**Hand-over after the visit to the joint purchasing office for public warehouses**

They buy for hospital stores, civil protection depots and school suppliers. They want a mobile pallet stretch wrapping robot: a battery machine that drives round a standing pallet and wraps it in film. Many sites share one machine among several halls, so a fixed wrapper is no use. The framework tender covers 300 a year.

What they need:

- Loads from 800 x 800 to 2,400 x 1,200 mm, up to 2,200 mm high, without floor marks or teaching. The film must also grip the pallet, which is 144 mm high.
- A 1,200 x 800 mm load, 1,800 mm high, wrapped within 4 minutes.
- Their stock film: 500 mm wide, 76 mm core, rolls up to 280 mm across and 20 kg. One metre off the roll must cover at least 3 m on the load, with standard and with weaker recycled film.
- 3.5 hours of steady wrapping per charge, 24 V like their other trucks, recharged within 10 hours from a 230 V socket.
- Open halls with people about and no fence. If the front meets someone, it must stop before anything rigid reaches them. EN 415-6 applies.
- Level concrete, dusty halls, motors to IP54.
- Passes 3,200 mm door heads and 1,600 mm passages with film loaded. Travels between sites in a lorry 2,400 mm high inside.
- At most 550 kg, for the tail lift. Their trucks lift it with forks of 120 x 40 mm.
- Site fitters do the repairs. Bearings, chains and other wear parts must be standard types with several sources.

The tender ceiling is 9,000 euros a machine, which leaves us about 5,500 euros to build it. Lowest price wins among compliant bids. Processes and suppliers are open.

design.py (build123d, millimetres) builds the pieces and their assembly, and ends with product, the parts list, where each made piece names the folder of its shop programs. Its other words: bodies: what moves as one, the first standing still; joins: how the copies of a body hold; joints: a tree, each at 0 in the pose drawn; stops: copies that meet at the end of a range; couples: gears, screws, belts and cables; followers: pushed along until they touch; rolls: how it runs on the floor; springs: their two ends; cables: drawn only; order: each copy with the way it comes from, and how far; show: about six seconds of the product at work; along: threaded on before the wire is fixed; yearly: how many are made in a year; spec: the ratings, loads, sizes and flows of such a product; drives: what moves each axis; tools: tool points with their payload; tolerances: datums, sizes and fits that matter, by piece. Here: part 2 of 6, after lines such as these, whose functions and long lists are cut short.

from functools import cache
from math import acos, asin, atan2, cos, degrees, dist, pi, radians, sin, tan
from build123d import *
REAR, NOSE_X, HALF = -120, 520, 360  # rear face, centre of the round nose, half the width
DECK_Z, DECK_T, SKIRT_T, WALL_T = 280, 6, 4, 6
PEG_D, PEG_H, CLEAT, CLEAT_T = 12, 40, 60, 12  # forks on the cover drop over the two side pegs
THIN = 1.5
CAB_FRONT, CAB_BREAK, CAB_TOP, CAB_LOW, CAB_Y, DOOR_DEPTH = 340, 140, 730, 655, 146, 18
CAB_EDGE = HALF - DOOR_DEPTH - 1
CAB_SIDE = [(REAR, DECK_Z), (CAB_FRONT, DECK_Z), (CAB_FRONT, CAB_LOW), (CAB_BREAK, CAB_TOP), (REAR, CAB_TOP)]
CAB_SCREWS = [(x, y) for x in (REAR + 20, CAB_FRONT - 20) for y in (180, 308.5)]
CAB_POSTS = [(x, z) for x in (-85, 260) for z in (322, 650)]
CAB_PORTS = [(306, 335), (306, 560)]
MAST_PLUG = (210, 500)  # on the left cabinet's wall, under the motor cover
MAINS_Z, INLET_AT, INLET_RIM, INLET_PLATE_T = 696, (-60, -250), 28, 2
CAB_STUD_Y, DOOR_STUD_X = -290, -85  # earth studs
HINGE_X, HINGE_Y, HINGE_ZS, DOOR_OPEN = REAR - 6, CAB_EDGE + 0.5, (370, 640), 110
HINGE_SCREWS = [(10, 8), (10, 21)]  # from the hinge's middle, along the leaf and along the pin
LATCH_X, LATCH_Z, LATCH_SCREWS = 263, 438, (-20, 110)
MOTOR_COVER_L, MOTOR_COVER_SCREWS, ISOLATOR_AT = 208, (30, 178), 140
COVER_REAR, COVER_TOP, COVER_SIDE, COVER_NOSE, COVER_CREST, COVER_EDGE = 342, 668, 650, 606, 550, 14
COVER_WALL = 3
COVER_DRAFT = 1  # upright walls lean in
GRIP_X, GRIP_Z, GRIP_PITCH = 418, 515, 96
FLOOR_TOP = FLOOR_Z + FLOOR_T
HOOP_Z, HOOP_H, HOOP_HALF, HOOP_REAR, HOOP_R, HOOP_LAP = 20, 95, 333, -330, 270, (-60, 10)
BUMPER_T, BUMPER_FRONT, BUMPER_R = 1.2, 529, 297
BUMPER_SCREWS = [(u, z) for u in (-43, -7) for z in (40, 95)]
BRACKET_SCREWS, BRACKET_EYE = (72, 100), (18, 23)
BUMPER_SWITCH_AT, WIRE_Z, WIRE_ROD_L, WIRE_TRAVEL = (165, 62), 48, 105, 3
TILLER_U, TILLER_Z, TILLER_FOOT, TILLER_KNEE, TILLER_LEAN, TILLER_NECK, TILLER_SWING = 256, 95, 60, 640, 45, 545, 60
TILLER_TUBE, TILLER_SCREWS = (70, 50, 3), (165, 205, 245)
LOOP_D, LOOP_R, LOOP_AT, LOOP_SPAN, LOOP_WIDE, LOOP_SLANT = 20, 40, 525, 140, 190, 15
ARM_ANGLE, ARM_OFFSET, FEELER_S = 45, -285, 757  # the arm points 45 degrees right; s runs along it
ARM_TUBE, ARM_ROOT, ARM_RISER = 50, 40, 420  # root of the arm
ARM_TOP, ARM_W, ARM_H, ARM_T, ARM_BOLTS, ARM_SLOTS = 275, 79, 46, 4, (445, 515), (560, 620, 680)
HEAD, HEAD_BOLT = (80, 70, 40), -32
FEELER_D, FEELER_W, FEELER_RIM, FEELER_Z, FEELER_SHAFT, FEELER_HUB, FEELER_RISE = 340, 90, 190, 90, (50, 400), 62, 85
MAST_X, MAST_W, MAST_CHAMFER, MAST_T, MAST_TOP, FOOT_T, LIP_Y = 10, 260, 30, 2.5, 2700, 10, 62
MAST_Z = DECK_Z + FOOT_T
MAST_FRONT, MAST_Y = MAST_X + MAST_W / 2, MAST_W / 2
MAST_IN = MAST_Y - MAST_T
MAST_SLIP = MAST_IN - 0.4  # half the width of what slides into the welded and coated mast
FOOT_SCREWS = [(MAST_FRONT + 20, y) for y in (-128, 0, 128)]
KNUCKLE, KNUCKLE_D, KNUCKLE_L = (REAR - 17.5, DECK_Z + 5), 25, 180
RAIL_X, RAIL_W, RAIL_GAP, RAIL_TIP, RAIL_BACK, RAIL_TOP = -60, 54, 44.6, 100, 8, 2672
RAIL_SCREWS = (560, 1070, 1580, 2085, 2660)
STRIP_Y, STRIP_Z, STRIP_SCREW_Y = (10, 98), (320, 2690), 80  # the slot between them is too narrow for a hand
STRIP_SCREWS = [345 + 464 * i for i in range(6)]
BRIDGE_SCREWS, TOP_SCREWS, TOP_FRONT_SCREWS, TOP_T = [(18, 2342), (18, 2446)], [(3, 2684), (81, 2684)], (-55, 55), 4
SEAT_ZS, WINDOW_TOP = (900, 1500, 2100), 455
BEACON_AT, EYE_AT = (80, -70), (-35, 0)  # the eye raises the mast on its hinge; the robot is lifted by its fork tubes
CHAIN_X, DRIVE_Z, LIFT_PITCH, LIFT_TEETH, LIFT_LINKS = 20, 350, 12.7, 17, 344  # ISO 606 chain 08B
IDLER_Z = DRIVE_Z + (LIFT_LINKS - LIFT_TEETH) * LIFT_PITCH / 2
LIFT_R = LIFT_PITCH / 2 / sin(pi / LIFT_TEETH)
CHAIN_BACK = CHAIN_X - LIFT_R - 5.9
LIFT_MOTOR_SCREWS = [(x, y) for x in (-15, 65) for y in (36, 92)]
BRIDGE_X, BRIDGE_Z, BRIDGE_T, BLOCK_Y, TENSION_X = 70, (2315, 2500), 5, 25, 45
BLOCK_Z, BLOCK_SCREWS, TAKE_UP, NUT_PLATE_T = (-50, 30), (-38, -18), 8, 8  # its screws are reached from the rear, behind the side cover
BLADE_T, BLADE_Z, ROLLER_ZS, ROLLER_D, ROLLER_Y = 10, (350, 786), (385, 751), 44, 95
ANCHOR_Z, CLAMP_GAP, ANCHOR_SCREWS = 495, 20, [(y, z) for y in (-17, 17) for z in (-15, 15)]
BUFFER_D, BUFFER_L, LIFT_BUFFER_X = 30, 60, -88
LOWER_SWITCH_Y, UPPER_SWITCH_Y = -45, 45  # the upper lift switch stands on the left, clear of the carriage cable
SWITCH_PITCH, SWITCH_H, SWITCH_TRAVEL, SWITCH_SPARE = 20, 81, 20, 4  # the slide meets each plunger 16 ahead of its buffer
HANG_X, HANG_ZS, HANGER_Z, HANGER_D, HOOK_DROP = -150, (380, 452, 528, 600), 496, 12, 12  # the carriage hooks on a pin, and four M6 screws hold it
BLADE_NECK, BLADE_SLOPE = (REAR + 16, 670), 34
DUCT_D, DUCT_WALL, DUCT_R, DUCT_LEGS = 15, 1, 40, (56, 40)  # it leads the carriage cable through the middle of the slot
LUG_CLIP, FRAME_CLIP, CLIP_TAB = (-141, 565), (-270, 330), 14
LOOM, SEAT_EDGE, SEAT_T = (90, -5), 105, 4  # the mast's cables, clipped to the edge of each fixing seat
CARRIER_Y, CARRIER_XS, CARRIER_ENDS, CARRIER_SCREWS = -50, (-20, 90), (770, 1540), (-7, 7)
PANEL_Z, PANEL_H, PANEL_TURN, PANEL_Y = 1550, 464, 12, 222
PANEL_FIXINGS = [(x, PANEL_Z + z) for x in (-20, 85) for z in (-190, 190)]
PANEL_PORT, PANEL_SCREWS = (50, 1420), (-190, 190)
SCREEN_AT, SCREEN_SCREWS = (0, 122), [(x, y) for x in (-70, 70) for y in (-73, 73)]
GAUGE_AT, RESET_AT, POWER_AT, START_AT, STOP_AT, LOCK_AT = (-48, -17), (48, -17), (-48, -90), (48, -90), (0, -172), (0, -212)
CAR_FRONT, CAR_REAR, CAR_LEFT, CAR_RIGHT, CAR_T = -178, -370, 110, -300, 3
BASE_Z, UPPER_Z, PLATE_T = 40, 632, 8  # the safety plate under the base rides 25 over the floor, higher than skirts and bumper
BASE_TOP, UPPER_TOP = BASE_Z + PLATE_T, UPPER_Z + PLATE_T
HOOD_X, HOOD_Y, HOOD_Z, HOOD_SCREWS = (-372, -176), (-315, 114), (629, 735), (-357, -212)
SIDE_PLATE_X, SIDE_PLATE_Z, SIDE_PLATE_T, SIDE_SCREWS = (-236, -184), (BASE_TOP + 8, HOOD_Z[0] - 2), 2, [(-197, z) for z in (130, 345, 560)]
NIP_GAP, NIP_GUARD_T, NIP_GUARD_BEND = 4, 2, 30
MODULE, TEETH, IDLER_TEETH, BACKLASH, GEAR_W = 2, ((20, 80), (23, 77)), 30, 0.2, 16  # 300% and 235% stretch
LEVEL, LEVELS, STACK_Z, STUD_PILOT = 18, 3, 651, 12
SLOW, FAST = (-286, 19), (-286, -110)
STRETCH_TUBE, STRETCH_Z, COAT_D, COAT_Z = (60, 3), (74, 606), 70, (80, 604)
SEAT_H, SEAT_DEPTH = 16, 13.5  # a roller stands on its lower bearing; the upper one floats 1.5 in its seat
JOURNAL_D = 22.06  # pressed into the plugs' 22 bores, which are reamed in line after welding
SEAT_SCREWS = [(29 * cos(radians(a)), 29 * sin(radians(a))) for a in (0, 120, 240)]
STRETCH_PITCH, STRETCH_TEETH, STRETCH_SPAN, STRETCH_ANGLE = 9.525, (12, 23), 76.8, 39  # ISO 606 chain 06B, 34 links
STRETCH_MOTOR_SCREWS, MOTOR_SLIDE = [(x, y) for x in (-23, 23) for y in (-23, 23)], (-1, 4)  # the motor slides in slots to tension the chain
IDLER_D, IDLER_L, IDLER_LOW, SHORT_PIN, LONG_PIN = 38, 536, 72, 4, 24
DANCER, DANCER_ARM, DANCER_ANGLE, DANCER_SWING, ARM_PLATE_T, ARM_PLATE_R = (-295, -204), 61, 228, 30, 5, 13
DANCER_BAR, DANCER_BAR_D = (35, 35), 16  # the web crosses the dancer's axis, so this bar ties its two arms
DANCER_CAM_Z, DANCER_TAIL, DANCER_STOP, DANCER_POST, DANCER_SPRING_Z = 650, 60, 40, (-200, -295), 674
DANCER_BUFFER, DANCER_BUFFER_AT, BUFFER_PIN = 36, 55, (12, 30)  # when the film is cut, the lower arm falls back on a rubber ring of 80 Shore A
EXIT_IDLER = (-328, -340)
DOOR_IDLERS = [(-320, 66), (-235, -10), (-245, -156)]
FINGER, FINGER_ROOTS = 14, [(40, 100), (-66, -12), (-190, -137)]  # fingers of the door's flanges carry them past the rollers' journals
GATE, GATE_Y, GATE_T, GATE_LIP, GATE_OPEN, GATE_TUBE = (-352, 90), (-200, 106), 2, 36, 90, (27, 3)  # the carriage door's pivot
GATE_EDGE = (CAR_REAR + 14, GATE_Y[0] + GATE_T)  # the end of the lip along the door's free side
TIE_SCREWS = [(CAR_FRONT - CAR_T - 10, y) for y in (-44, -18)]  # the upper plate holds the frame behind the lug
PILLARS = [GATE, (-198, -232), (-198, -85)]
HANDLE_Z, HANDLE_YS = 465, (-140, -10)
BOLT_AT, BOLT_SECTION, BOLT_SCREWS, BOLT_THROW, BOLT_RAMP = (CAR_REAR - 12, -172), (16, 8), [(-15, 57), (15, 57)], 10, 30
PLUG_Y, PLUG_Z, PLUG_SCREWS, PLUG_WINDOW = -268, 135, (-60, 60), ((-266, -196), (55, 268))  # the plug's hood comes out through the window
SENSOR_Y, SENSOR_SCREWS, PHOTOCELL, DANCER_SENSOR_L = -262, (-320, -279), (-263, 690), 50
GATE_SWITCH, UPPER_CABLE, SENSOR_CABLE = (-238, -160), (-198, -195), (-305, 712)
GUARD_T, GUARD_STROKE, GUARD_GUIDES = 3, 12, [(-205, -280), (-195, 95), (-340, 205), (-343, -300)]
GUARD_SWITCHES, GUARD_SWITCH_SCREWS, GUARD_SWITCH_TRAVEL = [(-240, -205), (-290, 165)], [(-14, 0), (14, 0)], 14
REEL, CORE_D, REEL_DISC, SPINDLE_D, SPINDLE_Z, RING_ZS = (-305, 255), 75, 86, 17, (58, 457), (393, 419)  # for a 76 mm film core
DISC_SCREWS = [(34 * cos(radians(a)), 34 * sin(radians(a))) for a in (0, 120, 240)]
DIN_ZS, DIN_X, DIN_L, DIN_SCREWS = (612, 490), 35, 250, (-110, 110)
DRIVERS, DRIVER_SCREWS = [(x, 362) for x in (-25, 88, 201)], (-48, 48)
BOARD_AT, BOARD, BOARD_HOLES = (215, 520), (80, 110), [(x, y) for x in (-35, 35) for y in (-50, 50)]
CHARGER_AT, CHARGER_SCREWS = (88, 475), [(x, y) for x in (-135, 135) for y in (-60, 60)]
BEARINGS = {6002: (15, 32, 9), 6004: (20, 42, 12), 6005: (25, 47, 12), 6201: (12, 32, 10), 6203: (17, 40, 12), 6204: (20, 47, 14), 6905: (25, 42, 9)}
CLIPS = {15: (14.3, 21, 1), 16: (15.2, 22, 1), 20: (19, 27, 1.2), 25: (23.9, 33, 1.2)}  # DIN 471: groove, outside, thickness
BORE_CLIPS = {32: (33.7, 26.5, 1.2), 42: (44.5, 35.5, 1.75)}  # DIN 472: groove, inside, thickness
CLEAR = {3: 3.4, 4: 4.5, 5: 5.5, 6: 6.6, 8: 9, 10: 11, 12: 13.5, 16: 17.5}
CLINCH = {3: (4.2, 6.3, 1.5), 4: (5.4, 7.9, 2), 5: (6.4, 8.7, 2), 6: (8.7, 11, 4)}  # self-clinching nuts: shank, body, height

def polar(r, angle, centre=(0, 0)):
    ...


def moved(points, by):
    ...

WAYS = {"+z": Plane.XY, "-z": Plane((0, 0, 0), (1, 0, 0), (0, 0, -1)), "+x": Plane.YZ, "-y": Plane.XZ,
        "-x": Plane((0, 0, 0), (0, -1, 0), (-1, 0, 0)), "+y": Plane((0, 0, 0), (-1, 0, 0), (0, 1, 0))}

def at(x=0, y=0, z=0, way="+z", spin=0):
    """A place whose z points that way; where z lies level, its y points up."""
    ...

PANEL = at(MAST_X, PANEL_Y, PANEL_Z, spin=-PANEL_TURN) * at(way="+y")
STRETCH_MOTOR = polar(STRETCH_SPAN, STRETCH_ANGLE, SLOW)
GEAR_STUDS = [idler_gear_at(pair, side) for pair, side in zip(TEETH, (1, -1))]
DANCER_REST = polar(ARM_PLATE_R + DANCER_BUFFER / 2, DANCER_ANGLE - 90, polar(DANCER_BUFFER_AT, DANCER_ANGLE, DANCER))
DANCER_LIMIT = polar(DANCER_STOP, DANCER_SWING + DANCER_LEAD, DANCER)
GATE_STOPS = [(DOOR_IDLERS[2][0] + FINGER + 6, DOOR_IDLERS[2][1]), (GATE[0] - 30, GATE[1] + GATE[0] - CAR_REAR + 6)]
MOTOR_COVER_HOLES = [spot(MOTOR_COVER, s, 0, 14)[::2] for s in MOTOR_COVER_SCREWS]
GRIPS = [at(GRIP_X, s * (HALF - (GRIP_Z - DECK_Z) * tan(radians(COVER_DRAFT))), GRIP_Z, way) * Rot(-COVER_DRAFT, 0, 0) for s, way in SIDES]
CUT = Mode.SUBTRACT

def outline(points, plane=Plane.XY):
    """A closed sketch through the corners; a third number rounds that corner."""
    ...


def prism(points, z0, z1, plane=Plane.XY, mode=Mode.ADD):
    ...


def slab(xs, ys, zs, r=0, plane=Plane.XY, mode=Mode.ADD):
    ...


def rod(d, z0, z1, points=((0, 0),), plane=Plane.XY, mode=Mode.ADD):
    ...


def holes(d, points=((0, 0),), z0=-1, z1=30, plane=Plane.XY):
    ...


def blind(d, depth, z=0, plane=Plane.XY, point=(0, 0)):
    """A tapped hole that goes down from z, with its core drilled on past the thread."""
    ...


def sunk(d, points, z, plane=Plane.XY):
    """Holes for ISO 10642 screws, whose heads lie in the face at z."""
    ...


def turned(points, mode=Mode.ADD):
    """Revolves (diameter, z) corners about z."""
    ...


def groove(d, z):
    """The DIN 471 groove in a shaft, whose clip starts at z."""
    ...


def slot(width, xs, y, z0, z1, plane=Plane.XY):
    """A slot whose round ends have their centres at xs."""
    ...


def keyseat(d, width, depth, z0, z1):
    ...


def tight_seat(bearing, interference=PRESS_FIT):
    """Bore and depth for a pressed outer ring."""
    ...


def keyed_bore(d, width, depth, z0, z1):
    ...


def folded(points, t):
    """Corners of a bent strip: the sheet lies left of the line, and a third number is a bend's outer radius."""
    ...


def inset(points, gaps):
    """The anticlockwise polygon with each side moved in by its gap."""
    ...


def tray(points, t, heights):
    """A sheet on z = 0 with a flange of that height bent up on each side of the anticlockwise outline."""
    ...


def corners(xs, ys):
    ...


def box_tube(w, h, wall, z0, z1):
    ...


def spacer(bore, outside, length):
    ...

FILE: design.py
def make_tiller_block():  # carries the hinge bore inside the post
    front = TILLER_TUBE[0] / 2 - TILLER_TUBE[2]
    with BuildPart() as part:
        slab((front - 60, front), (-20, 20), (TILLER_FOOT, TILLER_SCREWS[-1] + 15))
        holes(15, [(0, TILLER_Z)], -30, 30, Plane.XZ)
        for z in TILLER_SCREWS:
            blind(6, 15, front, Plane.YZ, (0, z))
    return part.part


def make_tiller_grip():
    short = LOOP_WIDE - LOOP_SPAN * tan(radians(LOOP_SLANT))
    with BuildPart() as part:
        with BuildLine():
            FilletPolyline((0, 0), (LOOP_WIDE, 0), (short, LOOP_SPAN), (0, LOOP_SPAN), radius=LOOP_R)
        with BuildSketch(Plane.YZ):
            Circle(LOOP_D / 2)
            Circle(LOOP_D / 2 - 2, mode=CUT)
        sweep()
    return part.part


def make_bumper():
    v = HOOP_HALF - SKIRT_T
    with BuildPart() as part:
        prism(folded([(HOOP_LAP[0], -v), (BUMPER_FRONT, -v, BUMPER_R), (BUMPER_FRONT, v, BUMPER_R), (HOOP_LAP[0], v)], BUMPER_T), HOOP_Z, HOOP_Z + HOOP_H)
        holes(7, BUMPER_SCREWS, -HALF, HALF, Plane.XZ)
        holes(7, [(0, z) for z in BRACKET_SCREWS], 0, BUMPER_FRONT, Plane.YZ)
    return part.part


def make_bumper_clamp():
    with BuildPart() as part:
        slab((HOOP_LAP[0] + 4, HOOP_LAP[1] - 4), (HOOP_Z + 8, HOOP_Z + HOOP_H - 8), (0, 6), 5)
        holes(6, BUMPER_SCREWS)
    return part.part


def make_bumper_bracket():
    with BuildPart() as part:
        tray(corners((-28, 28), (WIRE_Z - 3, HOOP_Z + HOOP_H + 8)), 3, (32, 0, 0, 0))
        holes(CLINCH[6][0], [(0, z) for z in BRACKET_SCREWS])
        holes(5, [(s * BRACKET_EYE[0], BRACKET_EYE[1]) for s in (1, -1)], -WIRE_Z - 2, 8 - WIRE_Z, Plane.XZ)
    return part.part


def arm_tube(length):
    with BuildPart() as part:
        box_tube(ARM_TUBE, ARM_TUBE, 3, 0, length)
    return part.part


def make_arm_foot():
    return arm_tube(HOOP_Z + HOOP_H - FLOOR_TOP)


def make_arm_beam():
    return arm_tube(ARM_RISER + ARM_TUBE - ARM_ROOT)


def make_arm_riser():
    return arm_tube(ARM_TOP - ARM_T - 10 - HOOP_Z - HOOP_H - ARM_TUBE)


def make_arm_pad():
    with BuildPart() as part:
        slab((ARM_RISER - 6, ARM_BOLTS[1] + 18), (-31, 31), (0, 10), 5)
        holes(10, [(s, 0) for s in ARM_BOLTS])
    return part.part


def make_feeler_arm():
    with BuildPart() as part:
        tray(corners((ARM_RISER - 10, FEELER_S + 30), (-ARM_W / 2, ARM_W / 2)), ARM_T, (ARM_H, 0, ARM_H, 0))
        holes(CLEAR[10], [(s, 0) for s in ARM_BOLTS])
        for s in ARM_SLOTS:
            slab((s - 22, s + 22), (-5.5, 5.5), (0, ARM_T), 5.5, mode=CUT)
        holes(26, [(FEELER_S, 0)])
        holes(CLEAR[10], [(FEELER_S + HEAD_BOLT, ARM_T + HEAD[2] / 2 + 2)], -ARM_W, ARM_W, Plane.XZ)
    return part.part


def make_feeler_head():
    l, w, h = HEAD
    with BuildPart() as part:
        slab((-w / 2, w / 2), (-h, 0), (30 - l, 30), 4, Plane.YZ)
        holes(25, z0=-h, z1=0)
        holes(10.2, [(HEAD_BOLT, -h / 2 - 2)], -w, w, Plane.XZ)
        holes(6, [(0, -h / 2)], 0, 30, Plane.YZ)
    return part.part


FEELER_CLIPS = (FEELER_Z - FEELER_HUB / 2 - 3.4, FEELER_Z + FEELER_HUB / 2 + 2.2, ARM_TOP - ARM_T - HEAD[2] - FEELER_RISE - 1.2, ARM_TOP)


def make_feeler_shaft():
    low, top = FEELER_SHAFT
    with BuildPart() as part:
        turned([(0, low), (23, low), (24.95, low + 1), (24.95, top - 1), (23, top), (0, top)])
        for z in FEELER_CLIPS:
            groove(25, z)
        blind(12, 28, top)
    return part.part


# ---- Mast
def mast_corners(gap):
    """The mast's eight corners, so far inside its skin."""
    c = MAST_CHAMFER
    side = [(MAST_FRONT, MAST_Y - c), (MAST_FRONT - c, MAST_Y), (REAR + c, MAST_Y), (REAR, MAST_Y - c)]
    return inset(side + [(x, -y) for x, y in side[::-1]], [gap] * 8)


def mast_half(left):
    with BuildPart() as part:
        prism(folded([(MAST_FRONT, 0), *mast_corners(0)[:4], (REAR, LIP_Y)], MAST_T), MAST_Z, MAST_TOP)
        holes(7, [(RAIL_X, z) for z in RAIL_SCREWS] + TOP_SCREWS, -MAST_W, 0, Plane.XZ)
        holes(CLEAR[8], BRIDGE_SCREWS, -MAST_W, 0, Plane.XZ)
        holes(CLINCH[5][0], [(STRIP_SCREW_Y, z) for z in STRIP_SCREWS], REAR, 0, Plane.YZ)
        holes(CLEAR[6], [(TOP_FRONT_SCREWS[1], TOP_SCREWS[0][1])], 0, MAST_FRONT, Plane.YZ)
        if left:  # the lift motor's window and the panel's holes
            x, y = MAST_FRONT - MAST_CHAMFER / 2, MAST_Y - MAST_CHAMFER / 2
            prism([(x - 10, -1), (x + 20, -1), (x + 20, y + 20), (x - 10, y - 10)], MAST_Z, WINDOW_TOP, mode=CUT)
            holes(CLINCH[6][0], PANEL_FIXINGS, -MAST_W, 0, Plane.XZ)
            holes(40, [PANEL_PORT], -MAST_W, 0, Plane.XZ)
        else:
            slab((0, MAST_FRONT), (0, 60), (MAST_Z, WINDOW_TOP), mode=CUT)
            mirror(about=Plane.XZ, mode=Mode.REPLACE)
    return part.part


def make_mast_left():
    return mast_half(True)


def make_mast_right():
    return mast_half(False)


def lift_switch_holes(y):
    return [(RAIL_X + s * SWITCH_PITCH / 2, y) for s in (1, -1)]


def make_mast_foot():
    with BuildPart() as part:
        slab((REAR, MAST_FRONT + 40), (-143, 143), (0, FOOT_T), 6)
        slab((KNUCKLE[0] + KNUCKLE_D / 2, REAR), (-KNUCKLE_L / 2, KNUCKLE_L / 2), (0, FOOT_T))  # a tongue out to the knuckle
        holes(CLEAR[12], FOOT_SCREWS)
        holes(8, [(LIFT_BUFFER_X, 0)])
        sunk(8, [(x, -y) for x, y in LIFT_MOTOR_SCREWS], 0, WAYS["-z"])
        sunk(5, [(x, -y) for x, y in lift_switch_holes(LOWER_SWITCH_Y)], 0, WAYS["-z"])
    return part.part


def make_mast_knuckle():
    with BuildPart() as part:
        rod(KNUCKLE_D, -KNUCKLE_L / 2, KNUCKLE_L / 2)
        holes(13, z0=-KNUCKLE_L, z1=KNUCKLE_L)
    return part.part


def make_fixing_seat():
    points = mast_corners(MAST_T)
    with BuildPart() as part:
        prism([*[(*p, 4) for p in (points[6], points[7], points[0], points[1])], (0, MAST_IN), (0, 100, 5), (SEAT_EDGE, 100, 10), (SEAT_EDGE, -100, 10),
               (0, -100, 5), (0, -MAST_IN)], 0, SEAT_T)
    return part.part


def make_carrier_plate():
    with BuildPart() as part:
        slab((-22, 22), (-50, 18), (0, 5), 3)
        holes(5, [(y, 0) for y in CARRIER_SCREWS])
    return part.part


def make_carrier_arm():
    with BuildPart() as part:
        slab((CARRIER_Y - 22, -BLADE_T / 2), (-4, 16), (0, 5), 2)
        holes(5, [(CARRIER_Y + y, 6) for y in CARRIER_SCREWS])
    return part.part


RAIL_SECTION = [(s * x, y) for s in (1, -1)
                for x, y in [(RAIL_GAP / 2, RAIL_BACK), (RAIL_GAP / 2, MAST_IN - RAIL_TIP), (RAIL_W / 2, MAST_IN - RAIL_TIP), (RAIL_W / 2, 0)][::s]]


def make_guide_rail():
    with BuildPart() as part:
        prism(RAIL_SECTION, MAST_Z, RAIL_TOP)
        holes(6, [(0, z) for z in RAIL_SCREWS], -RAIL_BACK, 0, Plane.XZ)
    return part.part


def make_mast_side_cover():
    with BuildPart() as part:
        slab(STRIP_Y, STRIP_Z, (0, THIN), 2)
        holes(5.5, [(STRIP_SCREW_Y, z) for z in STRIP_SCREWS])
    return part.part


def make_mast_top():
    """Drawn upside down: z = 0 is the top of the mast."""
    drop, root, half = MAST_TOP - TOP_SCREWS[0][1], MAST_SLIP - 2 * TOP_T - 2, 85
    with BuildPart() as part:
        prism([(*p, 5) for p in mast_corners(MAST_T + 0.5)], 0, TOP_T)
        for side in [at(MAST_X, spin=a) for a in range(0, 360, 90)]:
            slab((root, MAST_Y), (-half - TOP_T, half + TOP_T), (0, TOP_T), plane=Plane(side), mode=CUT)
            prism(folded([(root, 0), (MAST_SLIP, 0), (MAST_SLIP, 27)], TOP_T), -half, half, Plane(side * at(way="-y")))
        holes(CLINCH[6][0], [(x, drop) for x, _ in TOP_SCREWS], -MAST_Y, MAST_Y, Plane.XZ)
        holes(CLINCH[6][0], [(y, drop) for y in TOP_FRONT_SCREWS], 0, MAST_FRONT, Plane.YZ)
        holes(22.5, [(BEACON_AT[0], -BEACON_AT[1])])
        holes(CLEAR[16], [EYE_AT])
        holes(CLEAR[8], [(LIFT_BUFFER_X, 0)])
        holes(CLEAR[5], [(x, -y) for x, y in lift_switch_holes(UPPER_SWITCH_Y)])
    return part.part


def make_idler_bridge():
    """Drawn as seen from the rear: z runs back from the web's front face."""
    depth, lip, bend = BRIDGE_X + BRIDGE_T, 44, 2 * BRIDGE_T
    with BuildPart() as part:
        tray(corners((-MAST_SLIP, MAST_SLIP), BRIDGE_Z), BRIDGE_T, (0, depth, lip, depth))
        for xs in ((bend - MAST_SLIP, -70), (30, MAST_SLIP - bend)):  # the top flange is only as wide as the tension screw needs
            slab(xs, (BRIDGE_Z[1] - bend, BRIDGE_Z[1]), (0, lip), mode=CUT)
        holes(8, [(z, depth - x) for x, z in BRIDGE_SCREWS], -MAST_Y, MAST_Y, Plane.YZ)
        slot(CLEAR[8], (IDLER_Z + BLOCK_SCREWS[0] - TAKE_UP, IDLER_Z + BLOCK_SCREWS[1] + TAKE_UP), BLOCK_Y, 0, BRIDGE_T, Plane(at(spin=90)))
        holes(CLEAR[10], [(-BLOCK_Y, depth - TENSION_X)], -BRIDGE_Z[1], BRIDGE_T + 1 - BRIDGE_Z[1], Plane.XZ)
    return part.part


def make_tension_block():
    """Around the idler's axis: z is up."""
    with BuildPart() as part:
        slab((-CHAIN_X, BRIDGE_X - CHAIN_X), (-12.5, 12.5), BLOCK_Z)
        holes(15, z0=-20, z1=20, plane=Plane.XZ)
        blind(10, 32, BLOCK_Z[1], point=(TENSION_X - CHAIN_X, 0))
        holes(CLEAR[8], [(0, z) for z in BLOCK_SCREWS], -CHAIN_X, BRIDGE_X - CHAIN_X, Plane.YZ)
    return part.part


def make_nut_plate():
    with BuildPart() as part:
        slab((-12.5, 12.5), (BLOCK_SCREWS[0] - 12, BLOCK_SCREWS[1] + 12), (0, NUT_PLATE_T), 4)
        holes(8, [(0, z) for z in BLOCK_SCREWS])
    return part.part


def make_sprocket_shaft():
    back = BLOCK_Y + 12.5
    with BuildPart() as part:
        turned([(0, -back - 4), (14, -back - 4), (15.02, -back - 3), (15.02, 25 - back), (19, 25 - back), (19, -4.5), (15, -4.5), (15, 7.5), (14, 8), (0, 8)])
        groove(15, 4.55)
        groove(15, -back - 1.2)
    return part.part


def make_slide_blade():
    (low, top), (neck, neck_z), rear = BLADE_Z, BLADE_NECK, CAR_FRONT + 3
    with BuildPart() as part:
        front = CHAIN_BACK - 10
        prism([(rear, low, 6), (front, low, 6), (front, top, 3), (neck, top, 3), (neck, neck_z, 10),
               (rear, neck_z - (neck - rear) * tan(radians(BLADE_SLOPE)), 10)], 0, BLADE_T)
        holes(20.2, [(RAIL_X, z) for z in ROLLER_ZS])
        holes(CLEAR[6], [(HANG_X, z) for z in HANG_ZS])
        holes(HANGER_D, [(HANG_X, HANGER_Z)])
        slab((-92, -52), (450, 680), (0, BLADE_T), 20, mode=CUT)
    return part.part


DUCT_BEND = 90 - BLADE_SLOPE
DUCT_LINE = [(0, 0), (DUCT_LEGS[0], 0), polar(DUCT_LEGS[1], DUCT_BEND, (DUCT_LEGS[0], 0))]


def make_cable_duct():
    with BuildPart() as part:
        with BuildLine():
            FilletPolyline(*DUCT_LINE, radius=DUCT_R)
        with BuildSketch(Plane.YZ):
            Circle(DUCT_D / 2)
            Circle(DUCT_D / 2 - DUCT_WALL, mode=CUT)
        sweep()
    return part.part


def make_slide_axle():
    end, step = MAST_IN - RAIL_BACK - 1.6, ROLLER_Y - 0.1
    with BuildPart() as part:
        turned([(0, -end), (15, -end), (15.9, 0.45 - end), (15.9, -step), (20, -step), (20, step), (15.9, step), (15.9, end - 0.45), (15, end), (0, end)])
        groove(16, ROLLER_Y + 19.2)
        groove(16, -ROLLER_Y - 19.2 - CLIPS[16][2])
    return part.part


def make_guide_roller():
    with BuildPart() as part:
        turned([(17, 0), (53, 0), (54, 0.5), (54, 4.2), (ROLLER_D, 4.2), (ROLLER_D, 18), (ROLLER_D - 2, 19), (17, 19), (16, 18.5), (16, 0.5)])
    return part.part


def make_chain_anchor():
    with BuildPart() as part:
        slab((-25, 25), (-25, 25), (0, 10), 4)
        holes(CLEAR[5], ANCHOR_SCREWS)
    return part.part


def make_chain_clamp():
    with BuildPart() as part:
        slab((-25, 25), (-25, 25), (0, 5))
    return part.part


def make_chain_comb():
    """x runs forward from the chain's back; four teeth take three rollers of 8.51 between them."""
    pitch_line, seat, half = CHAIN_X - LIFT_R - CHAIN_BACK, 8.7, 2 * LIFT_PITCH - 4.4
    with BuildPart() as part:
        slab((pitch_line - 2.2, CLAMP_GAP), (-half, half), (0, 6))
        for y in (-LIFT_PITCH, 0, LIFT_PITCH):
            slab((-10, pitch_line + seat / 2), (y - seat / 2, y + seat / 2), (0, 6), seat / 2, mode=CUT)
    return part.part


def make_clamp_bar():
    with BuildPart() as part:
        slab((-7.5, 7.5), (-25, 25), (0, CLAMP_GAP))
        holes(5, [(0, z) for _, z in ANCHOR_SCREWS[:2]])
    return part.part


def make_panel_box():
    """Drawn as seen from the left: z runs out from the mast."""
    w = MAST_W / 2 - THIN
    with BuildPart() as part:
        tray(corners((-w, w), (-PANEL_H / 2, PANEL_H / 2)), 2, (130, 22, 130, 22))
        split(bisect_by=Plane(at(MAST_X, MAST_Y, PANEL_Z, "+y").inverse() * PANEL).offset(-THIN - 0.5), keep=Keep.BOTTOM)
        seen = lambda points: [(MAST_X - x, z - PANEL_Z) for x, z in points]
        holes(7, seen(PANEL_FIXINGS))
        holes(48, seen([PANEL_PORT]))
        holes(14, seen([(RAIL_X, RAIL_SCREWS[2])]))
        holes(CLINCH[4][0], [(z, 13) for z in PANEL_SCREWS], -MAST_W, MAST_W, Plane.YZ)
    return part.part


def make_control_panel():
    w, rise = MAST_W / 2, MAST_W / 2 * tan(radians(PANEL_TURN))
    face = Plane(Pos(-MAST_X, 0, -PANEL_Z) * PANEL)
    with BuildPart() as part:
        prism(folded([(w, MAST_Y), (w, PANEL_Y - rise), (-w, PANEL_Y + rise), (-w, MAST_Y)], THIN), -PANEL_H / 2, PANEL_H / 2)
        slab((-96, 96), (SCREEN_AT[1] - 69, SCREEN_AT[1] + 69), (-3, 1), 1, face, CUT)  # 192 x 138 cut-out of a 7 inch screen
        holes(3.4, moved(SCREEN_SCREWS, SCREEN_AT), -3, 1, face)
        holes(22.5, [GAUGE_AT, RESET_AT, POWER_AT, START_AT, STOP_AT, LOCK_AT], -3, 1, face)  # IEC 60947-5-1 holes
        holes(5, [(MAST_Y + 13, z) for z in PANEL_SCREWS], -MAST_W, MAST_W, Plane.YZ)
    return part.part


# ---- Cabinets and covers
def make_cabinet_wall():
    with BuildPart() as part:
        prism([(*p, 2 * THIN) for p in CAB_SIDE], 0, THIN)
        holes(40, CAB_PORTS)
        holes(7.1, CAB_POSTS)
        holes(6, MOTOR_COVER_HOLES)
        holes(CLEAR[5], moved([(x, 0) for x in PLUG_SCREWS], MAST_PLUG))
    return part.part


def cabinet_shell(left):
    """z runs across the robot, from its middle."""
    with BuildPart() as part:
        prism(folded([(CAB_FRONT - 32, DECK_Z), *CAB_SIDE[1:], CAB_SIDE[0], (REAR + 32, DECK_Z)], THIN), -CAB_EDGE, -CAB_Y - THIN)
        holes(7.5, [(x, -y) for x, y in CAB_SCREWS], -DECK_Z - 3, -DECK_Z, Plane.XZ)
        holes(3.2, [(z - b, a - HINGE_Y) for z in HINGE_ZS for a, b in HINGE_SCREWS], REAR, REAR + 3, Plane.YZ)
        if not left:
            holes(6, [(MAINS_Z, CAB_STUD_Y)], REAR, REAR + 3, Plane.YZ)
            mirror(about=Plane.XY, mode=Mode.REPLACE)
    return part.part


def make_left_cabinet():
    return cabinet_shell(True)


def make_right_cabinet():
    return cabinet_shell(False)


def make_inlet_plate():
    """It stands in the corner between the right cabinet's rear wall and its top."""
    with BuildPart() as part:
        slab((REAR + THIN, INLET_AT[0] + INLET_RIM), (MAINS_Z - INLET_RIM, CAB_TOP - THIN), (0, INLET_PLATE_T), 4)
        holes(22.5, [(INLET_AT[0], MAINS_Z)])
    return part.part


def make_latch_keeper():
    with BuildPart() as part:
        slab((-28, 0), (-25, 25), (0, 3))
    return part.part


def side_door(left):
    """z runs inward from the door's face."""
    with BuildPart() as part:
        tray([(x, max(z, DECK_Z + 2)) for x, z in CAB_SIDE], THIN, [DOOR_DEPTH] * 5)
        holes(23, [(LATCH_X, LATCH_Z)])
        holes(CLEAR[5], [(LATCH_X, LATCH_Z + z) for z in LATCH_SCREWS])
        holes(3.2, [(z + b, HALF - HINGE_Y - a) for z in HINGE_ZS for a, b in HINGE_SCREWS], REAR, REAR + 3, Plane.YZ)
        if not left:
            holes(6, [(DOOR_STUD_X, MAINS_Z)])
            mirror(about=Plane.XY, mode=Mode.REPLACE)
    return part.part


def make_left_door():
    return side_door(True)


def make_right_door():
    return side_door(False)


def make_latch_tongue():
    with BuildPart() as part:
        slab((-12, 62), (-11, 11), (0, 3), 8)
        slab((-4.1, 4.1), (-4.1, 4.1), (0, 3), mode=CUT)
    return part.part


def mounting_plate(nuts):
    with BuildPart() as part:
        slab((CAB_POSTS[0][0] - 12, CAB_POSTS[-1][0] + 12), (CAB_POSTS[0][1] - 12, CAB_POSTS[-1][1] + 12), (0, 2), 4)
        holes(6, CAB_POSTS)
        for d, points in nuts.items():
            holes(CLINCH[d][0], points)
    return part.part


DIN_HOLES = [(DIN_X + x, z) for z in DIN_ZS for x in DIN_SCREWS]
DRIVER_HOLES = [(x + dx, z) for x, z in DRIVERS for dx in DRIVER_SCREWS]


def make_wiring_plate():
    return mounting_plate({4: DIN_HOLES + DRIVER_HOLES, 3: moved(BOARD_HOLES, BOARD_AT)})


def make_charger_plate():
    return mounting_plate({4: moved(CHARGER_SCREWS, CHARGER_AT)})


def make_relay_board():
    with BuildPart() as part:
        slab((-BOARD[0] / 2, BOARD[0] / 2), (-BOARD[1] / 2, BOARD[1] / 2), (0, 1.6))
        holes(3.2, BOARD_HOLES)
    return part.part


def make_motor_cover():
    with BuildPart() as part:
        tray(corners((0, MOTOR_COVER_L), (-CAB_Y, CAB_Y)), 2, (25, 0, 25, 0))
        holes(22.5, [(ISOLATOR_AT, 0)])
        holes(CLINCH[5][0], [(s, 14) for s in MOTOR_COVER_SCREWS], -HALF, HALF, Plane.XZ)
    return part.part


@cache
def cover_body(wall):
    """The grey cover's shape, so far inside its skin, carried on behind its rear edge."""
    rear, r, wide, far, top = COVER_REAR - 50 + wall, HALF - wall, HALF + 40, NOSE_X + HALF + 70, COVER_TOP - wall
    side = top - (COVER_TOP - COVER_SIDE) * (wide - CAB_Y) / (HALF - CAB_Y)
    nose = COVER_TOP - (COVER_TOP - COVER_NOSE) * (far - COVER_CREST) / (NOSE_X + HALF - COVER_CREST)
    plan = [(rear, -r, 30 - wall), (NOSE_X + r, -r, r), (NOSE_X + r, r, r), (rear, r, 30 - wall)]
    above_roof = [(wide, side), (wide, COVER_TOP + 150), (-wide, COVER_TOP + 150), (-wide, side), (-CAB_Y, top, 400 - wall), (CAB_Y, top, 400 - wall)]
    with BuildPart() as part:
        extrude(outline(plan, Plane.XY.offset(DECK_Z)), COVER_TOP + 10 - DECK_Z, taper=COVER_DRAFT)
        with BuildLine(Plane.XZ) as ridge:
            FilletPolyline((200, COVER_TOP), (COVER_CREST, COVER_TOP), (far, nose), radius=120)
        sweep(outline(above_roof, Plane.YZ.offset(200)), ridge.line, mode=CUT)
        roof = [e for f in part.faces() if f.normal_at().Z > 0.9 for e in f.edges()]
        fillet([e for e in roof if roof.count(e) == 1], COVER_EDGE - wall)
    return part.part


def make_battery_cover():
    with BuildPart() as part:
        add(cover_body(0))
        add(cover_body(COVER_WALL), mode=CUT)
        split(bisect_by=Plane.YZ.offset(COVER_REAR), keep=Keep.TOP)
        split(bisect_by=Plane.XY.offset(DECK_Z + 0.1), keep=Keep.TOP)  # the rim lies on the chassis' coat
        for grip in GRIPS:
            holes(6, [(s * GRIP_PITCH / 2, 0) for s in (1, -1)], -10, 1, Plane(grip))
    return part.part


def make_cover_cleat():
    """It lies against the cover's wall, with a flared slot that is open downward."""
    half, gap = CLEAT / 2, PEG_D / 2 + 0.5
    with BuildPart() as part:
        prism([(2 * gap, 3), (half, 3, 4), (half, CLEAT, 8), (-half, CLEAT, 8), (-half, 3, 4), (-2 * gap, 3), (-gap, 15), (-gap, PEG_H + 6, 3),
               (gap, PEG_H + 6, 3), (gap, 15)], 0, CLEAT_T)
    return part.part

# ---- Film carriage
def make_carriage_frame():
    with BuildPart() as part:
        prism(folded([(-300, CAR_RIGHT), (CAR_FRONT, CAR_RIGHT), (CAR_FRONT, CAR_LEFT), (-208, CAR_LEFT)], CAR_T), BASE_TOP, UPPER_Z)
        slab(*PLUG_WINDOW, (0, HALF), 6, Plane.XZ, CUT)
        holes(CLEAR[5], [(PLUG_Y, PLUG_Z + z) for z in PLUG_SCREWS], CAR_FRONT - 5, 0, Plane.YZ)
        holes(CLINCH[5][0], [(FRAME_CLIP[0] + CLIP_TAB, FRAME_CLIP[1])], CAR_FRONT - 5, 0, Plane.YZ)
        holes(CLINCH[5][0], SIDE_SCREWS, -HALF, 0, Plane.XZ)
    return part.part


def make_side_plate():
    """It guards the stretch motor."""
    with BuildPart() as part:
        slab(SIDE_PLATE_X, SIDE_PLATE_Z, (0, SIDE_PLATE_T), 3)
        holes(CLEAR[5], SIDE_SCREWS)
    return part.part


def make_nip_guard():
    """It lies under the side plate, and shuts the reel's side up to the door's first idler."""
    face, tip = CAR_LEFT + NIP_GUARD_T, polar(IDLER_D / 2 + NIP_GAP, NIP_GUARD_BEND, DOOR_IDLERS[0])
    knee = tip[0] + (face - tip[1]) / tan(radians(NIP_GUARD_BEND))
    with BuildPart() as part:
        prism(folded([(SIDE_PLATE_X[1], face), (knee, face), tip], NIP_GUARD_T), *SIDE_PLATE_Z)
        holes(CLEAR[5], SIDE_SCREWS, -HALF, 0, Plane.XZ)
    return part.part


def make_carriage_lug():
    with BuildPart() as part:
        low, top, spine = HANG_ZS[0] - 22, HANG_ZS[-1] + 22, CAR_FRONT + 22  # the spine runs down to the base
        prism([(CAR_FRONT, BASE_TOP), (spine, BASE_TOP), (spine, low - 38, 20), (HANG_X + 18, low, 5), (HANG_X + 18, top, 5), (CAR_FRONT, top)], 0, 10)
        holes(6, [(HANG_X, z) for z in HANG_ZS])
        holes(5, [(LUG_CLIP[0] - CLIP_TAB, LUG_CLIP[1])])
        half, mouth = HANGER_D / 2 + 0.5, HANGER_Z - HOOK_DROP  # the hook
        prism([(HANG_X + half, HANGER_Z + HANGER_D / 2, half), (HANG_X - half, HANGER_Z + HANGER_D / 2, half), (HANG_X - half, mouth - half - 1, half),
               (HANG_X + 18, mouth - half - 1), (HANG_X + 18, mouth + half + 1), (HANG_X + half, mouth + half + 1, 2)], 0, 10, mode=CUT)
    return part.part


def make_carriage_tie():
    (x, near), (_, far) = TIE_SCREWS
    with BuildPart() as part:
        slab((x - 10, x + 10), (near - 12, far + 12), (0, 20))
        holes(6, TIE_SCREWS)
    return part.part


def roller_holes(z, plane):
    """What both plates share: bearing seats, the exit idler, pillars and the dancer's bush."""
    flip = plane.z_dir.Z
    holes(44.3, [SLOW, FAST])
    holes(16, [DANCER])
    sunk(5, [(x, flip * y) for c in (SLOW, FAST) for x, y in moved(SEAT_SCREWS, c)], z, plane)
    sunk(6, [(x, flip * y) for x, y in [*PILLARS, EXIT_IDLER]], z, plane)


def base_outline():
    (x, y), (ex, ey), bolt, left = REEL, EXIT_IDLER, BOLT_AT[1], HOOD_Y[1]
    return [(CAR_FRONT + 5, HOOD_Y[0], 8), (CAR_FRONT + 5, left + 4, 8), (x + 50, left + 38, 30), (x + 50, y + 50, 45), (x - 50, y + 50, 45),
            (x - 50, left + 38, 30), (CAR_REAR - 26, left + 12, 10), (CAR_REAR - 26, left - 16, 10), (CAR_REAR, left - 42, 15),
            (CAR_REAR, bolt + 48, 15), (CAR_REAR - 30, bolt + 18, 10), (CAR_REAR - 30, bolt - 18, 10), (ex - 30, -260, 30), (ex - 30, ey - 22, 20),
            (ex + 24, ey - 22, 20), (ex + 24, HOOD_Y[0], 8)]


GUARD_SWITCH_HOLES = [point for switch in GUARD_SWITCHES for point in moved(GUARD_SWITCH_SCREWS, switch)]


def make_carriage_base():
    (x, y), (l, w) = BOLT_AT, BOLT_SECTION
    with BuildPart() as part:
        prism(base_outline(), 0, PLATE_T)
        roller_holes(0, WAYS["-z"])
        holes(12, GATE_STOPS)
        holes(BUFFER_PIN[0], [DANCER_REST])
        slab((x - l / 2 - 0.5, x + l / 2 + 1), (y - w / 2 - 2, y + w / 2 + 2), (0, PLATE_T), 1, mode=CUT)
        holes(10, GUARD_GUIDES + GUARD_SWITCHES)
        sunk(5, [(x, -y) for x, y in GUARD_SWITCH_HOLES], 0, WAYS["-z"])
        sunk(8, [(REEL[0], -REEL[1])], 0, WAYS["-z"])
    return part.part


def make_safety_plate():
    with BuildPart() as part:
        prism(base_outline(), 0, GUARD_T)
        sunk(4, [(x, -y) for x, y in GUARD_GUIDES], 0, WAYS["-z"])
    return part.part


def make_plate_guide():
    """It hangs by its head in the base."""
    head = GUARD_STROKE + PLATE_T
    with BuildPart() as part:
        turned([(0, 0), (8, 0), (9, 0.5), (9, head), (15, head), (15, head + 2), (14, head + 2.5), (0, head + 2.5)])
        blind(4, 12, 0, WAYS["-z"])
    return part.part


def make_upper_plate():
    right, left = HOOD_Y[0] + THIN, HOOD_Y[1] - THIN
    (ex, ey), motor = EXIT_IDLER, Plane(at(*STRETCH_MOTOR, spin=STRETCH_ANGLE))
    with BuildPart() as part:
        prism([(CAR_FRONT, right, 4), (CAR_FRONT, left, 4), (CAR_REAR, left, 4), (CAR_REAR, right, 4), (ex - 17, right), (ex - 17, ey - 17, 16),
               (ex + 17, ey - 17, 16), (ex + 17, right)], 0, PLATE_T)
        roller_holes(PLATE_T, Plane.XY)
        slot(40.3, MOTOR_SLIDE, 0, 0, PLATE_T, motor)
        for x, y in STRETCH_MOTOR_SCREWS:
            slot(CLEAR[6], [x + slide for slide in MOTOR_SLIDE], y, 0, PLATE_T, motor)
        sunk(6, TIE_SCREWS, PLATE_T)
        sunk(6, [(DANCER_POST[0], -DANCER_POST[1])], 0, WAYS["-z"])
        holes(STUD_PILOT, GEAR_STUDS)
        holes(8, [DANCER_LIMIT])
        holes(5, [(x, SENSOR_Y - 22) for x in SENSOR_SCREWS])
        holes(CLEAR[4], moved([(0, -11), (0, 11)], GATE_SWITCH))
        holes(18, [UPPER_CABLE])
        for x in HOOD_SCREWS:
            blind(4, 10, -right, Plane.XZ, (x, PLATE_T / 2))
            blind(4, 10, left, WAYS["+y"], (-x, PLATE_T / 2))
    return part.part


def make_carriage_hood():
    """Drawn upside down: z = 0 is its top."""
    depth, screw = HOOD_Z[1] - HOOD_Z[0], HOOD_Z[1] - UPPER_Z - PLATE_T / 2
    ex = EXIT_IDLER[0]
    with BuildPart() as part:
        tray(corners(HOOD_X, (-HOOD_Y[1], -HOOD_Y[0])), THIN, [depth] * 4)
        slab((PHOTOCELL[0] - 26, PHOTOCELL[0] + 26), (14, screw - 12), (-HALF, -100), 4, Plane.XZ, CUT)
        slab((ex - 18, ex + 18), (screw - 5, depth + 1), (-HALF, -100), plane=Plane.XZ, mode=CUT)
        holes(5, [(x, screw) for x in HOOD_SCREWS], -HALF, HALF, Plane.XZ)
    return part.part


def make_pillar():
    l = UPPER_Z - BASE_TOP
    with BuildPart() as part:
        rod(16, 0, l)
        blind(6, 16, l)
        blind(6, 16, 0, WAYS["-z"])
    return part.part


def make_bearing_seat():
    d = BEARINGS[6203][1]
    with BuildPart() as part:
        turned([(34, -3), (43, -3), (44, -2.5), (44, 0), (70, 0), (70, SEAT_H - 0.5), (69, SEAT_H), (d + 1, SEAT_H), (d, SEAT_H - 0.5),
                (d, SEAT_H - SEAT_DEPTH), (34, SEAT_H - SEAT_DEPTH)])
        holes(5, SEAT_SCREWS, 0, SEAT_H)
    return part.part


def make_roller_plug():
    d, wall = STRETCH_TUBE
    with BuildPart() as part:
        turned([(22, -12), (d - 2 * wall - 2, -12), (d - 2 * wall - 0.2, -11), (d - 2 * wall - 0.2, 0), (d, 0), (d, 3), (23, 3), (22, 2.5)])
    return part.part


def journal_root(shoulder):
    """Pressed into the roller's plug, up to its collar."""
    return [(0, -16), (20.5, -16), (JOURNAL_D, -14), (JOURNAL_D, 3), (24, 3), (24, shoulder), (17.01, shoulder)]


def make_lower_journal():
    shoulder = STRETCH_Z[0] - BASE_TOP - SEAT_H + SEAT_DEPTH - BEARINGS[6203][2]
    with BuildPart() as part:
        turned([*journal_root(shoulder), (17.01, shoulder + 12), (15.4, shoulder + 13), (0, shoulder + 13)])
    return part.part


GEAR_KEY = (STACK_Z + 1.5, STACK_Z + 51.5)


def make_upper_journal():
    step = STACK_Z - STRETCH_Z[1]
    top = step + LEVELS * LEVEL - 0.5
    with BuildPart() as part:
        turned([*journal_root(UPPER_Z - SEAT_H - STRETCH_Z[1]), (17.01, step - 0.5), (16.4, step), (14.98, step), (14.98, top - 0.5), (14, top),
                (0, top)])
        keyseat(15, 5, 3, *[z - STRETCH_Z[1] for z in GEAR_KEY])
        blind(6, 14, top)
    return part.part


def tube(outside, bore, length):
    with BuildPart() as part:
        rod(outside, 0, length)
        holes(bore, z0=0, z1=length)
    return part.part


def make_roller_tube():
    return tube(STRETCH_TUBE[0], STRETCH_TUBE[0] - 2 * STRETCH_TUBE[1], STRETCH_Z[1] - STRETCH_Z[0])


def make_roller_sleeve():
    return tube(COAT_D, STRETCH_TUBE[0] + 0.1, COAT_Z[1] - COAT_Z[0])


def toothed(teeth):
    """The outline of an involute gear, with a tooth on +x."""
    pitch, pressure = MODULE * teeth / 2, radians(20)
    base, root, tip = pitch * cos(pressure), pitch - 1.25 * MODULE, pitch + MODULE
    involute = lambda r: (r * r / base ** 2 - 1) ** 0.5 - atan2((r * r - base ** 2) ** 0.5, base)
    half = lambda r: degrees((pi * MODULE / 2 - BACKLASH) / 2 / pitch + involute(pitch) - involute(max(r, base)))
    start = max(root, base)
    radii = (start, start + 0.4 * (tip - start), tip)
    with BuildSketch() as sketch:
        with BuildLine():
            for i in range(teeth):
                a, b = 360 * i / teeth, 360 * (i + 1) / teeth
                for s in (-1, 1):
                    ThreePointArc(*[polar(r, a + s * half(r)) for r in radii])
                    if root < start:
                        Line(polar(root, a + s * half(root)), polar(start, a + s * half(start)))
                Line(polar(tip, a - half(tip)), polar(tip, a + half(tip)))
                Line(polar(root, a + half(root)), polar(root, b - half(root)))
        make_face()
    return sketch.sketch


def spur_gear(teeth):
    with BuildPart() as part:
        extrude(toothed(teeth), GEAR_W, dir=(0, 0, 1))
        rod(28, 0, LEVEL)
        keyed_bore(15, 5, 2.3, 0, LEVEL)
        if teeth > 50:
            holes(25, [polar(46, a) for a in range(0, 360, 60)])
    return part.part


def make_gear_80():
    return spur_gear(TEETH[0][1])


def make_gear_77():
    return spur_gear(TEETH[1][1])


def make_pinion_20():
    return spur_gear(TEETH[0][0])


def make_pinion_23():
    return spur_gear(TEETH[1][0])


GEAR_BEARING = (GEAR_W - BEARINGS[6002][2]) / 2  # from the idler gear's underside


def make_idler_gear():
    (d, w), (root, _, t) = tight_seat(6002), BORE_CLIPS[32]
    with BuildPart() as part:
        extrude(toothed(IDLER_TEETH), GEAR_W, dir=(0, 0, 1))
        turned([(0, 0), (27, 0), (27, GEAR_BEARING), (d, GEAR_BEARING), (d, GEAR_W - 0.5), (d + 1, GEAR_W), (0, GEAR_W)], CUT)
        holes(root, z0=GEAR_BEARING + w, z1=GEAR_BEARING + w + t + 0.1)
    return part.part


def make_gear_stud():
    """z = 0 on the upper plate."""
    gear, pilot, w = STACK_Z + LEVEL - UPPER_TOP, STUD_PILOT - 0.03, BEARINGS[6002][2]
    seat, foot = gear + GEAR_BEARING, 0.5 - PLATE_T
    with BuildPart() as part:
        turned([(0, foot), (pilot - 1, foot), (pilot, foot + 0.5), (pilot, 0), (26, 0), (26, gear - 5), (19, gear - 1.5), (19, seat), (15, seat),
                (15, seat + w + 3), (14, seat + w + 3.5), (0, seat + w + 3.5)])
        groove(15, seat + w + 0.05)
        blind(6, 15, -foot, WAYS["-z"])
    return part.part


def make_gear_spacer():
    with BuildPart() as part:
        add(spacer(15.1, 28, LEVEL))
        keyed_bore(15.1, 5.2, 2.25, 0, LEVEL)
    return part.part


def make_idler():
    d, w = tight_seat(6201)
    with BuildPart() as part:
        turned([(d + 1, 0), (IDLER_D, 0), (IDLER_D, IDLER_L), (d + 1, IDLER_L), (d, IDLER_L - 0.5), (d, IDLER_L - w), (30, IDLER_L - w), (30, w),
                (d, w), (d, 0.5)])
    return part.part


def idler_pin(shoulder):
    """z = 0 at the end of the idler, and up into its bearing."""
    with BuildPart() as part:
        turned([(0, -shoulder), (16, -shoulder), (17, 0.5 - shoulder), (17, -0.2), (11.98, -0.2), (11.98, 9.5), (11, 10), (0, 10)])
        if shoulder > 10:
            blind(6, 16, shoulder, WAYS["-z"])
        else:
            holes(6, z0=-shoulder, z1=10)
    return part.part


def make_long_idler_pin():
    return idler_pin(LONG_PIN)


def make_short_idler_pin():
    return idler_pin(SHORT_PIN)


ARM_ZS = (IDLER_LOW - SHORT_PIN - ARM_PLATE_T, IDLER_LOW + IDLER_L + SHORT_PIN)


def make_dancer_shaft():
    with BuildPart() as part:
        rod(12, ARM_ZS[1], DANCER_CAM_Z + 12)
        holes(5.1, [(0, DANCER_CAM_Z + 5)], -7, -2, Plane.XZ)  # the cam's set screw stands in this seat
        with Locations(at(0, 1.25, DANCER_CAM_Z + 5, "-y")):
            Cone(2.55, 0, 1.5, mode=CUT)
    return part.part


def make_dancer_stub():
    with BuildPart() as part:
        rod(12, BASE_Z + 1, ARM_ZS[0] + ARM_PLATE_T)
    return part.part


def make_dancer_bar():
    with BuildPart() as part:
        rod(DANCER_BAR_D, ARM_ZS[0], ARM_ZS[1] + ARM_PLATE_T)
    return part.part


def make_dancer_arm():
    with BuildPart() as part:
        prism([(*corner, ARM_PLATE_R) for corner in inset([(0, 0), (DANCER_ARM, 0), DANCER_BAR], [-ARM_PLATE_R] * 3)], 0, ARM_PLATE_T)
        holes(12.2)
        holes(CLEAR[6], [(DANCER_ARM, 0)])
        holes(DANCER_BAR_D + 0.2, [DANCER_BAR])
    return part.part


def make_dancer_bush():
    head = IDLER_LOW - SHORT_PIN - ARM_PLATE_T - BASE_TOP - 0.5
    with BuildPart() as part:
        turned([(12.7, -PLATE_T), (15, -PLATE_T), (16.08, 1 - PLATE_T), (16.08, 0), (22, 0), (22, head - 0.5), (21, head), (16, head),
                (12.15, head - 4), (12.15, 0.3 - PLATE_T)])
    return part.part


def make_dancer_buffer():
    return tube(DANCER_BUFFER, BUFFER_PIN[0] + 0.1, BUFFER_PIN[1] - PLATE_T)


def make_dancer_cam():
    with BuildPart() as part:
        rod(52, 0, 10, [(-8, -4)])
        slab((0, DANCER_TAIL + 9), (-8, 8), (0, 10), 7)
        holes(12.05)
        holes(6, [(DANCER_TAIL, 0)])
        holes(5, [(0, 5)], -30, 0, Plane.XZ)
    return part.part


def make_spring_post():
    neck = DANCER_SPRING_Z - UPPER_TOP
    with BuildPart() as part:
        turned([(0, 0), (16, 0), (16, neck - 10), (9, neck - 6.5), (9, neck - 1.5), (6, neck - 1.5), (6, neck + 1.5), (9, neck + 1.5), (9, neck + 3),
                (8, neck + 3.5), (0, neck + 3.5)])
        blind(6, 14, 0, WAYS["-z"])
    return part.part


def make_sensor_bracket():
    """It also shuts the hood's window off from the gears. z runs to the right, from the face that looks at the cam."""
    with BuildPart() as part:
        tray(corners((-334, -224), (UPPER_TOP, HOOD_Z[1] - 4)), 3, (32, 49, 0, 49))
        holes(18, [SENSOR_CABLE])
        holes(12.5, [(DANCER[0], DANCER_CAM_Z + 7)])
        holes(18.5, [PHOTOCELL])
        holes(6, [(x, 22) for x in SENSOR_SCREWS], -UPPER_TOP - 4, -UPPER_TOP, Plane.XZ)
    return part.part


GATE_Z = (IDLER_LOW - SHORT_PIN - GATE_T, IDLER_LOW + IDLER_L + SHORT_PIN + GATE_T)


def make_carriage_door():
    """z runs forward from the door's face."""
    with BuildPart() as part:
        tray(corners(GATE_Y, GATE_Z), GATE_T, (GATE_LIP, 0, GATE_LIP, GATE_EDGE[0] - CAR_REAR))
        for (x, y), (right, left) in zip(DOOR_IDLERS, FINGER_ROOTS):
            tip = x + FINGER - CAR_REAR
            for z in (GATE_Z[0] + GATE_T, GATE_Z[1]):
                prism([(right, GATE_LIP), (left, GATE_LIP), (y + FINGER, tip, 10), (y - FINGER, tip, 10)], -z, GATE_T - z, Plane.XZ)
        holes(CLEAR[6], [(y, x - CAR_REAR) for x, y in DOOR_IDLERS], -UPPER_Z, 0, Plane.XZ)
        holes(20.3, [(GATE[1], GATE[0] - CAR_REAR)], -UPPER_Z, 0, Plane.XZ)
        holes(CLEAR[6], [(y, HANDLE_Z) for y in HANDLE_YS], z1=GATE_T)
        holes(CLINCH[4][0], moved(BOLT_SCREWS, (BOLT_AT[1], BASE_Z)), z1=GATE_T)
    return part.part


def make_door_tube():
    """It stands round the pillar, and keeps the film's pull from twisting the door."""
    return tube(GATE_TUBE[0], GATE_TUBE[0] - 2 * GATE_TUBE[1], GATE_Z[1] - GATE_Z[0] - 2 * GATE_T)


def make_exit_guard():
    """It stands between the door's flanges, from its lip to its last idler."""
    with BuildPart() as part:
        slab((0, dist(GATE_EDGE, DOOR_IDLERS[2]) - IDLER_D / 2 - NIP_GAP), (GATE_Z[0] + GATE_T, GATE_Z[1] - GATE_T), (0, NIP_GUARD_T))
    return part.part


def make_door_bush():
    head = GATE_Z[0] - BASE_TOP - 0.5
    with BuildPart() as part:
        turned([(16.7, 0), (25, 0), (26, 0.5), (26, head), (20.1, head), (20.1, head + 2.5), (19.1, head + 3), (16.7, head + 3), (16.1, head + 2.7),
                (16.1, 0.3)])
    return part.part


def make_friction_seat():
    with BuildPart() as part:
        turned([(12.5, 0), (REEL_DISC - 1, 0), (REEL_DISC, 0.5), (REEL_DISC, 8), (24.98, 8), (24.98, 44), (23, 45), (18, 45),
                (SPINDLE_D + 0.05, 44.5), (SPINDLE_D + 0.05, SPINDLE_Z[0] - BASE_TOP), (12.5, SPINDLE_Z[0] - BASE_TOP)])
    return part.part


def make_reel_spindle():
    low, top = SPINDLE_Z
    with BuildPart() as part:
        turned([(0, low), (SPINDLE_D - 1, low), (SPINDLE_D, low + 0.5), (SPINDLE_D, top - 1), (SPINDLE_D - 2, top), (0, top)])
        blind(8, 20, -low, WAYS["-z"])
    return part.part


def make_friction_lining():
    return tube(REEL_DISC, 44, 3)


def make_brake_disc():
    with BuildPart() as part:
        rod(REEL_DISC, 0, 4)
        holes(43)
        sunk(4, [(x, -y) for x, y in DISC_SCREWS], 0, WAYS["-z"])
    return part.part
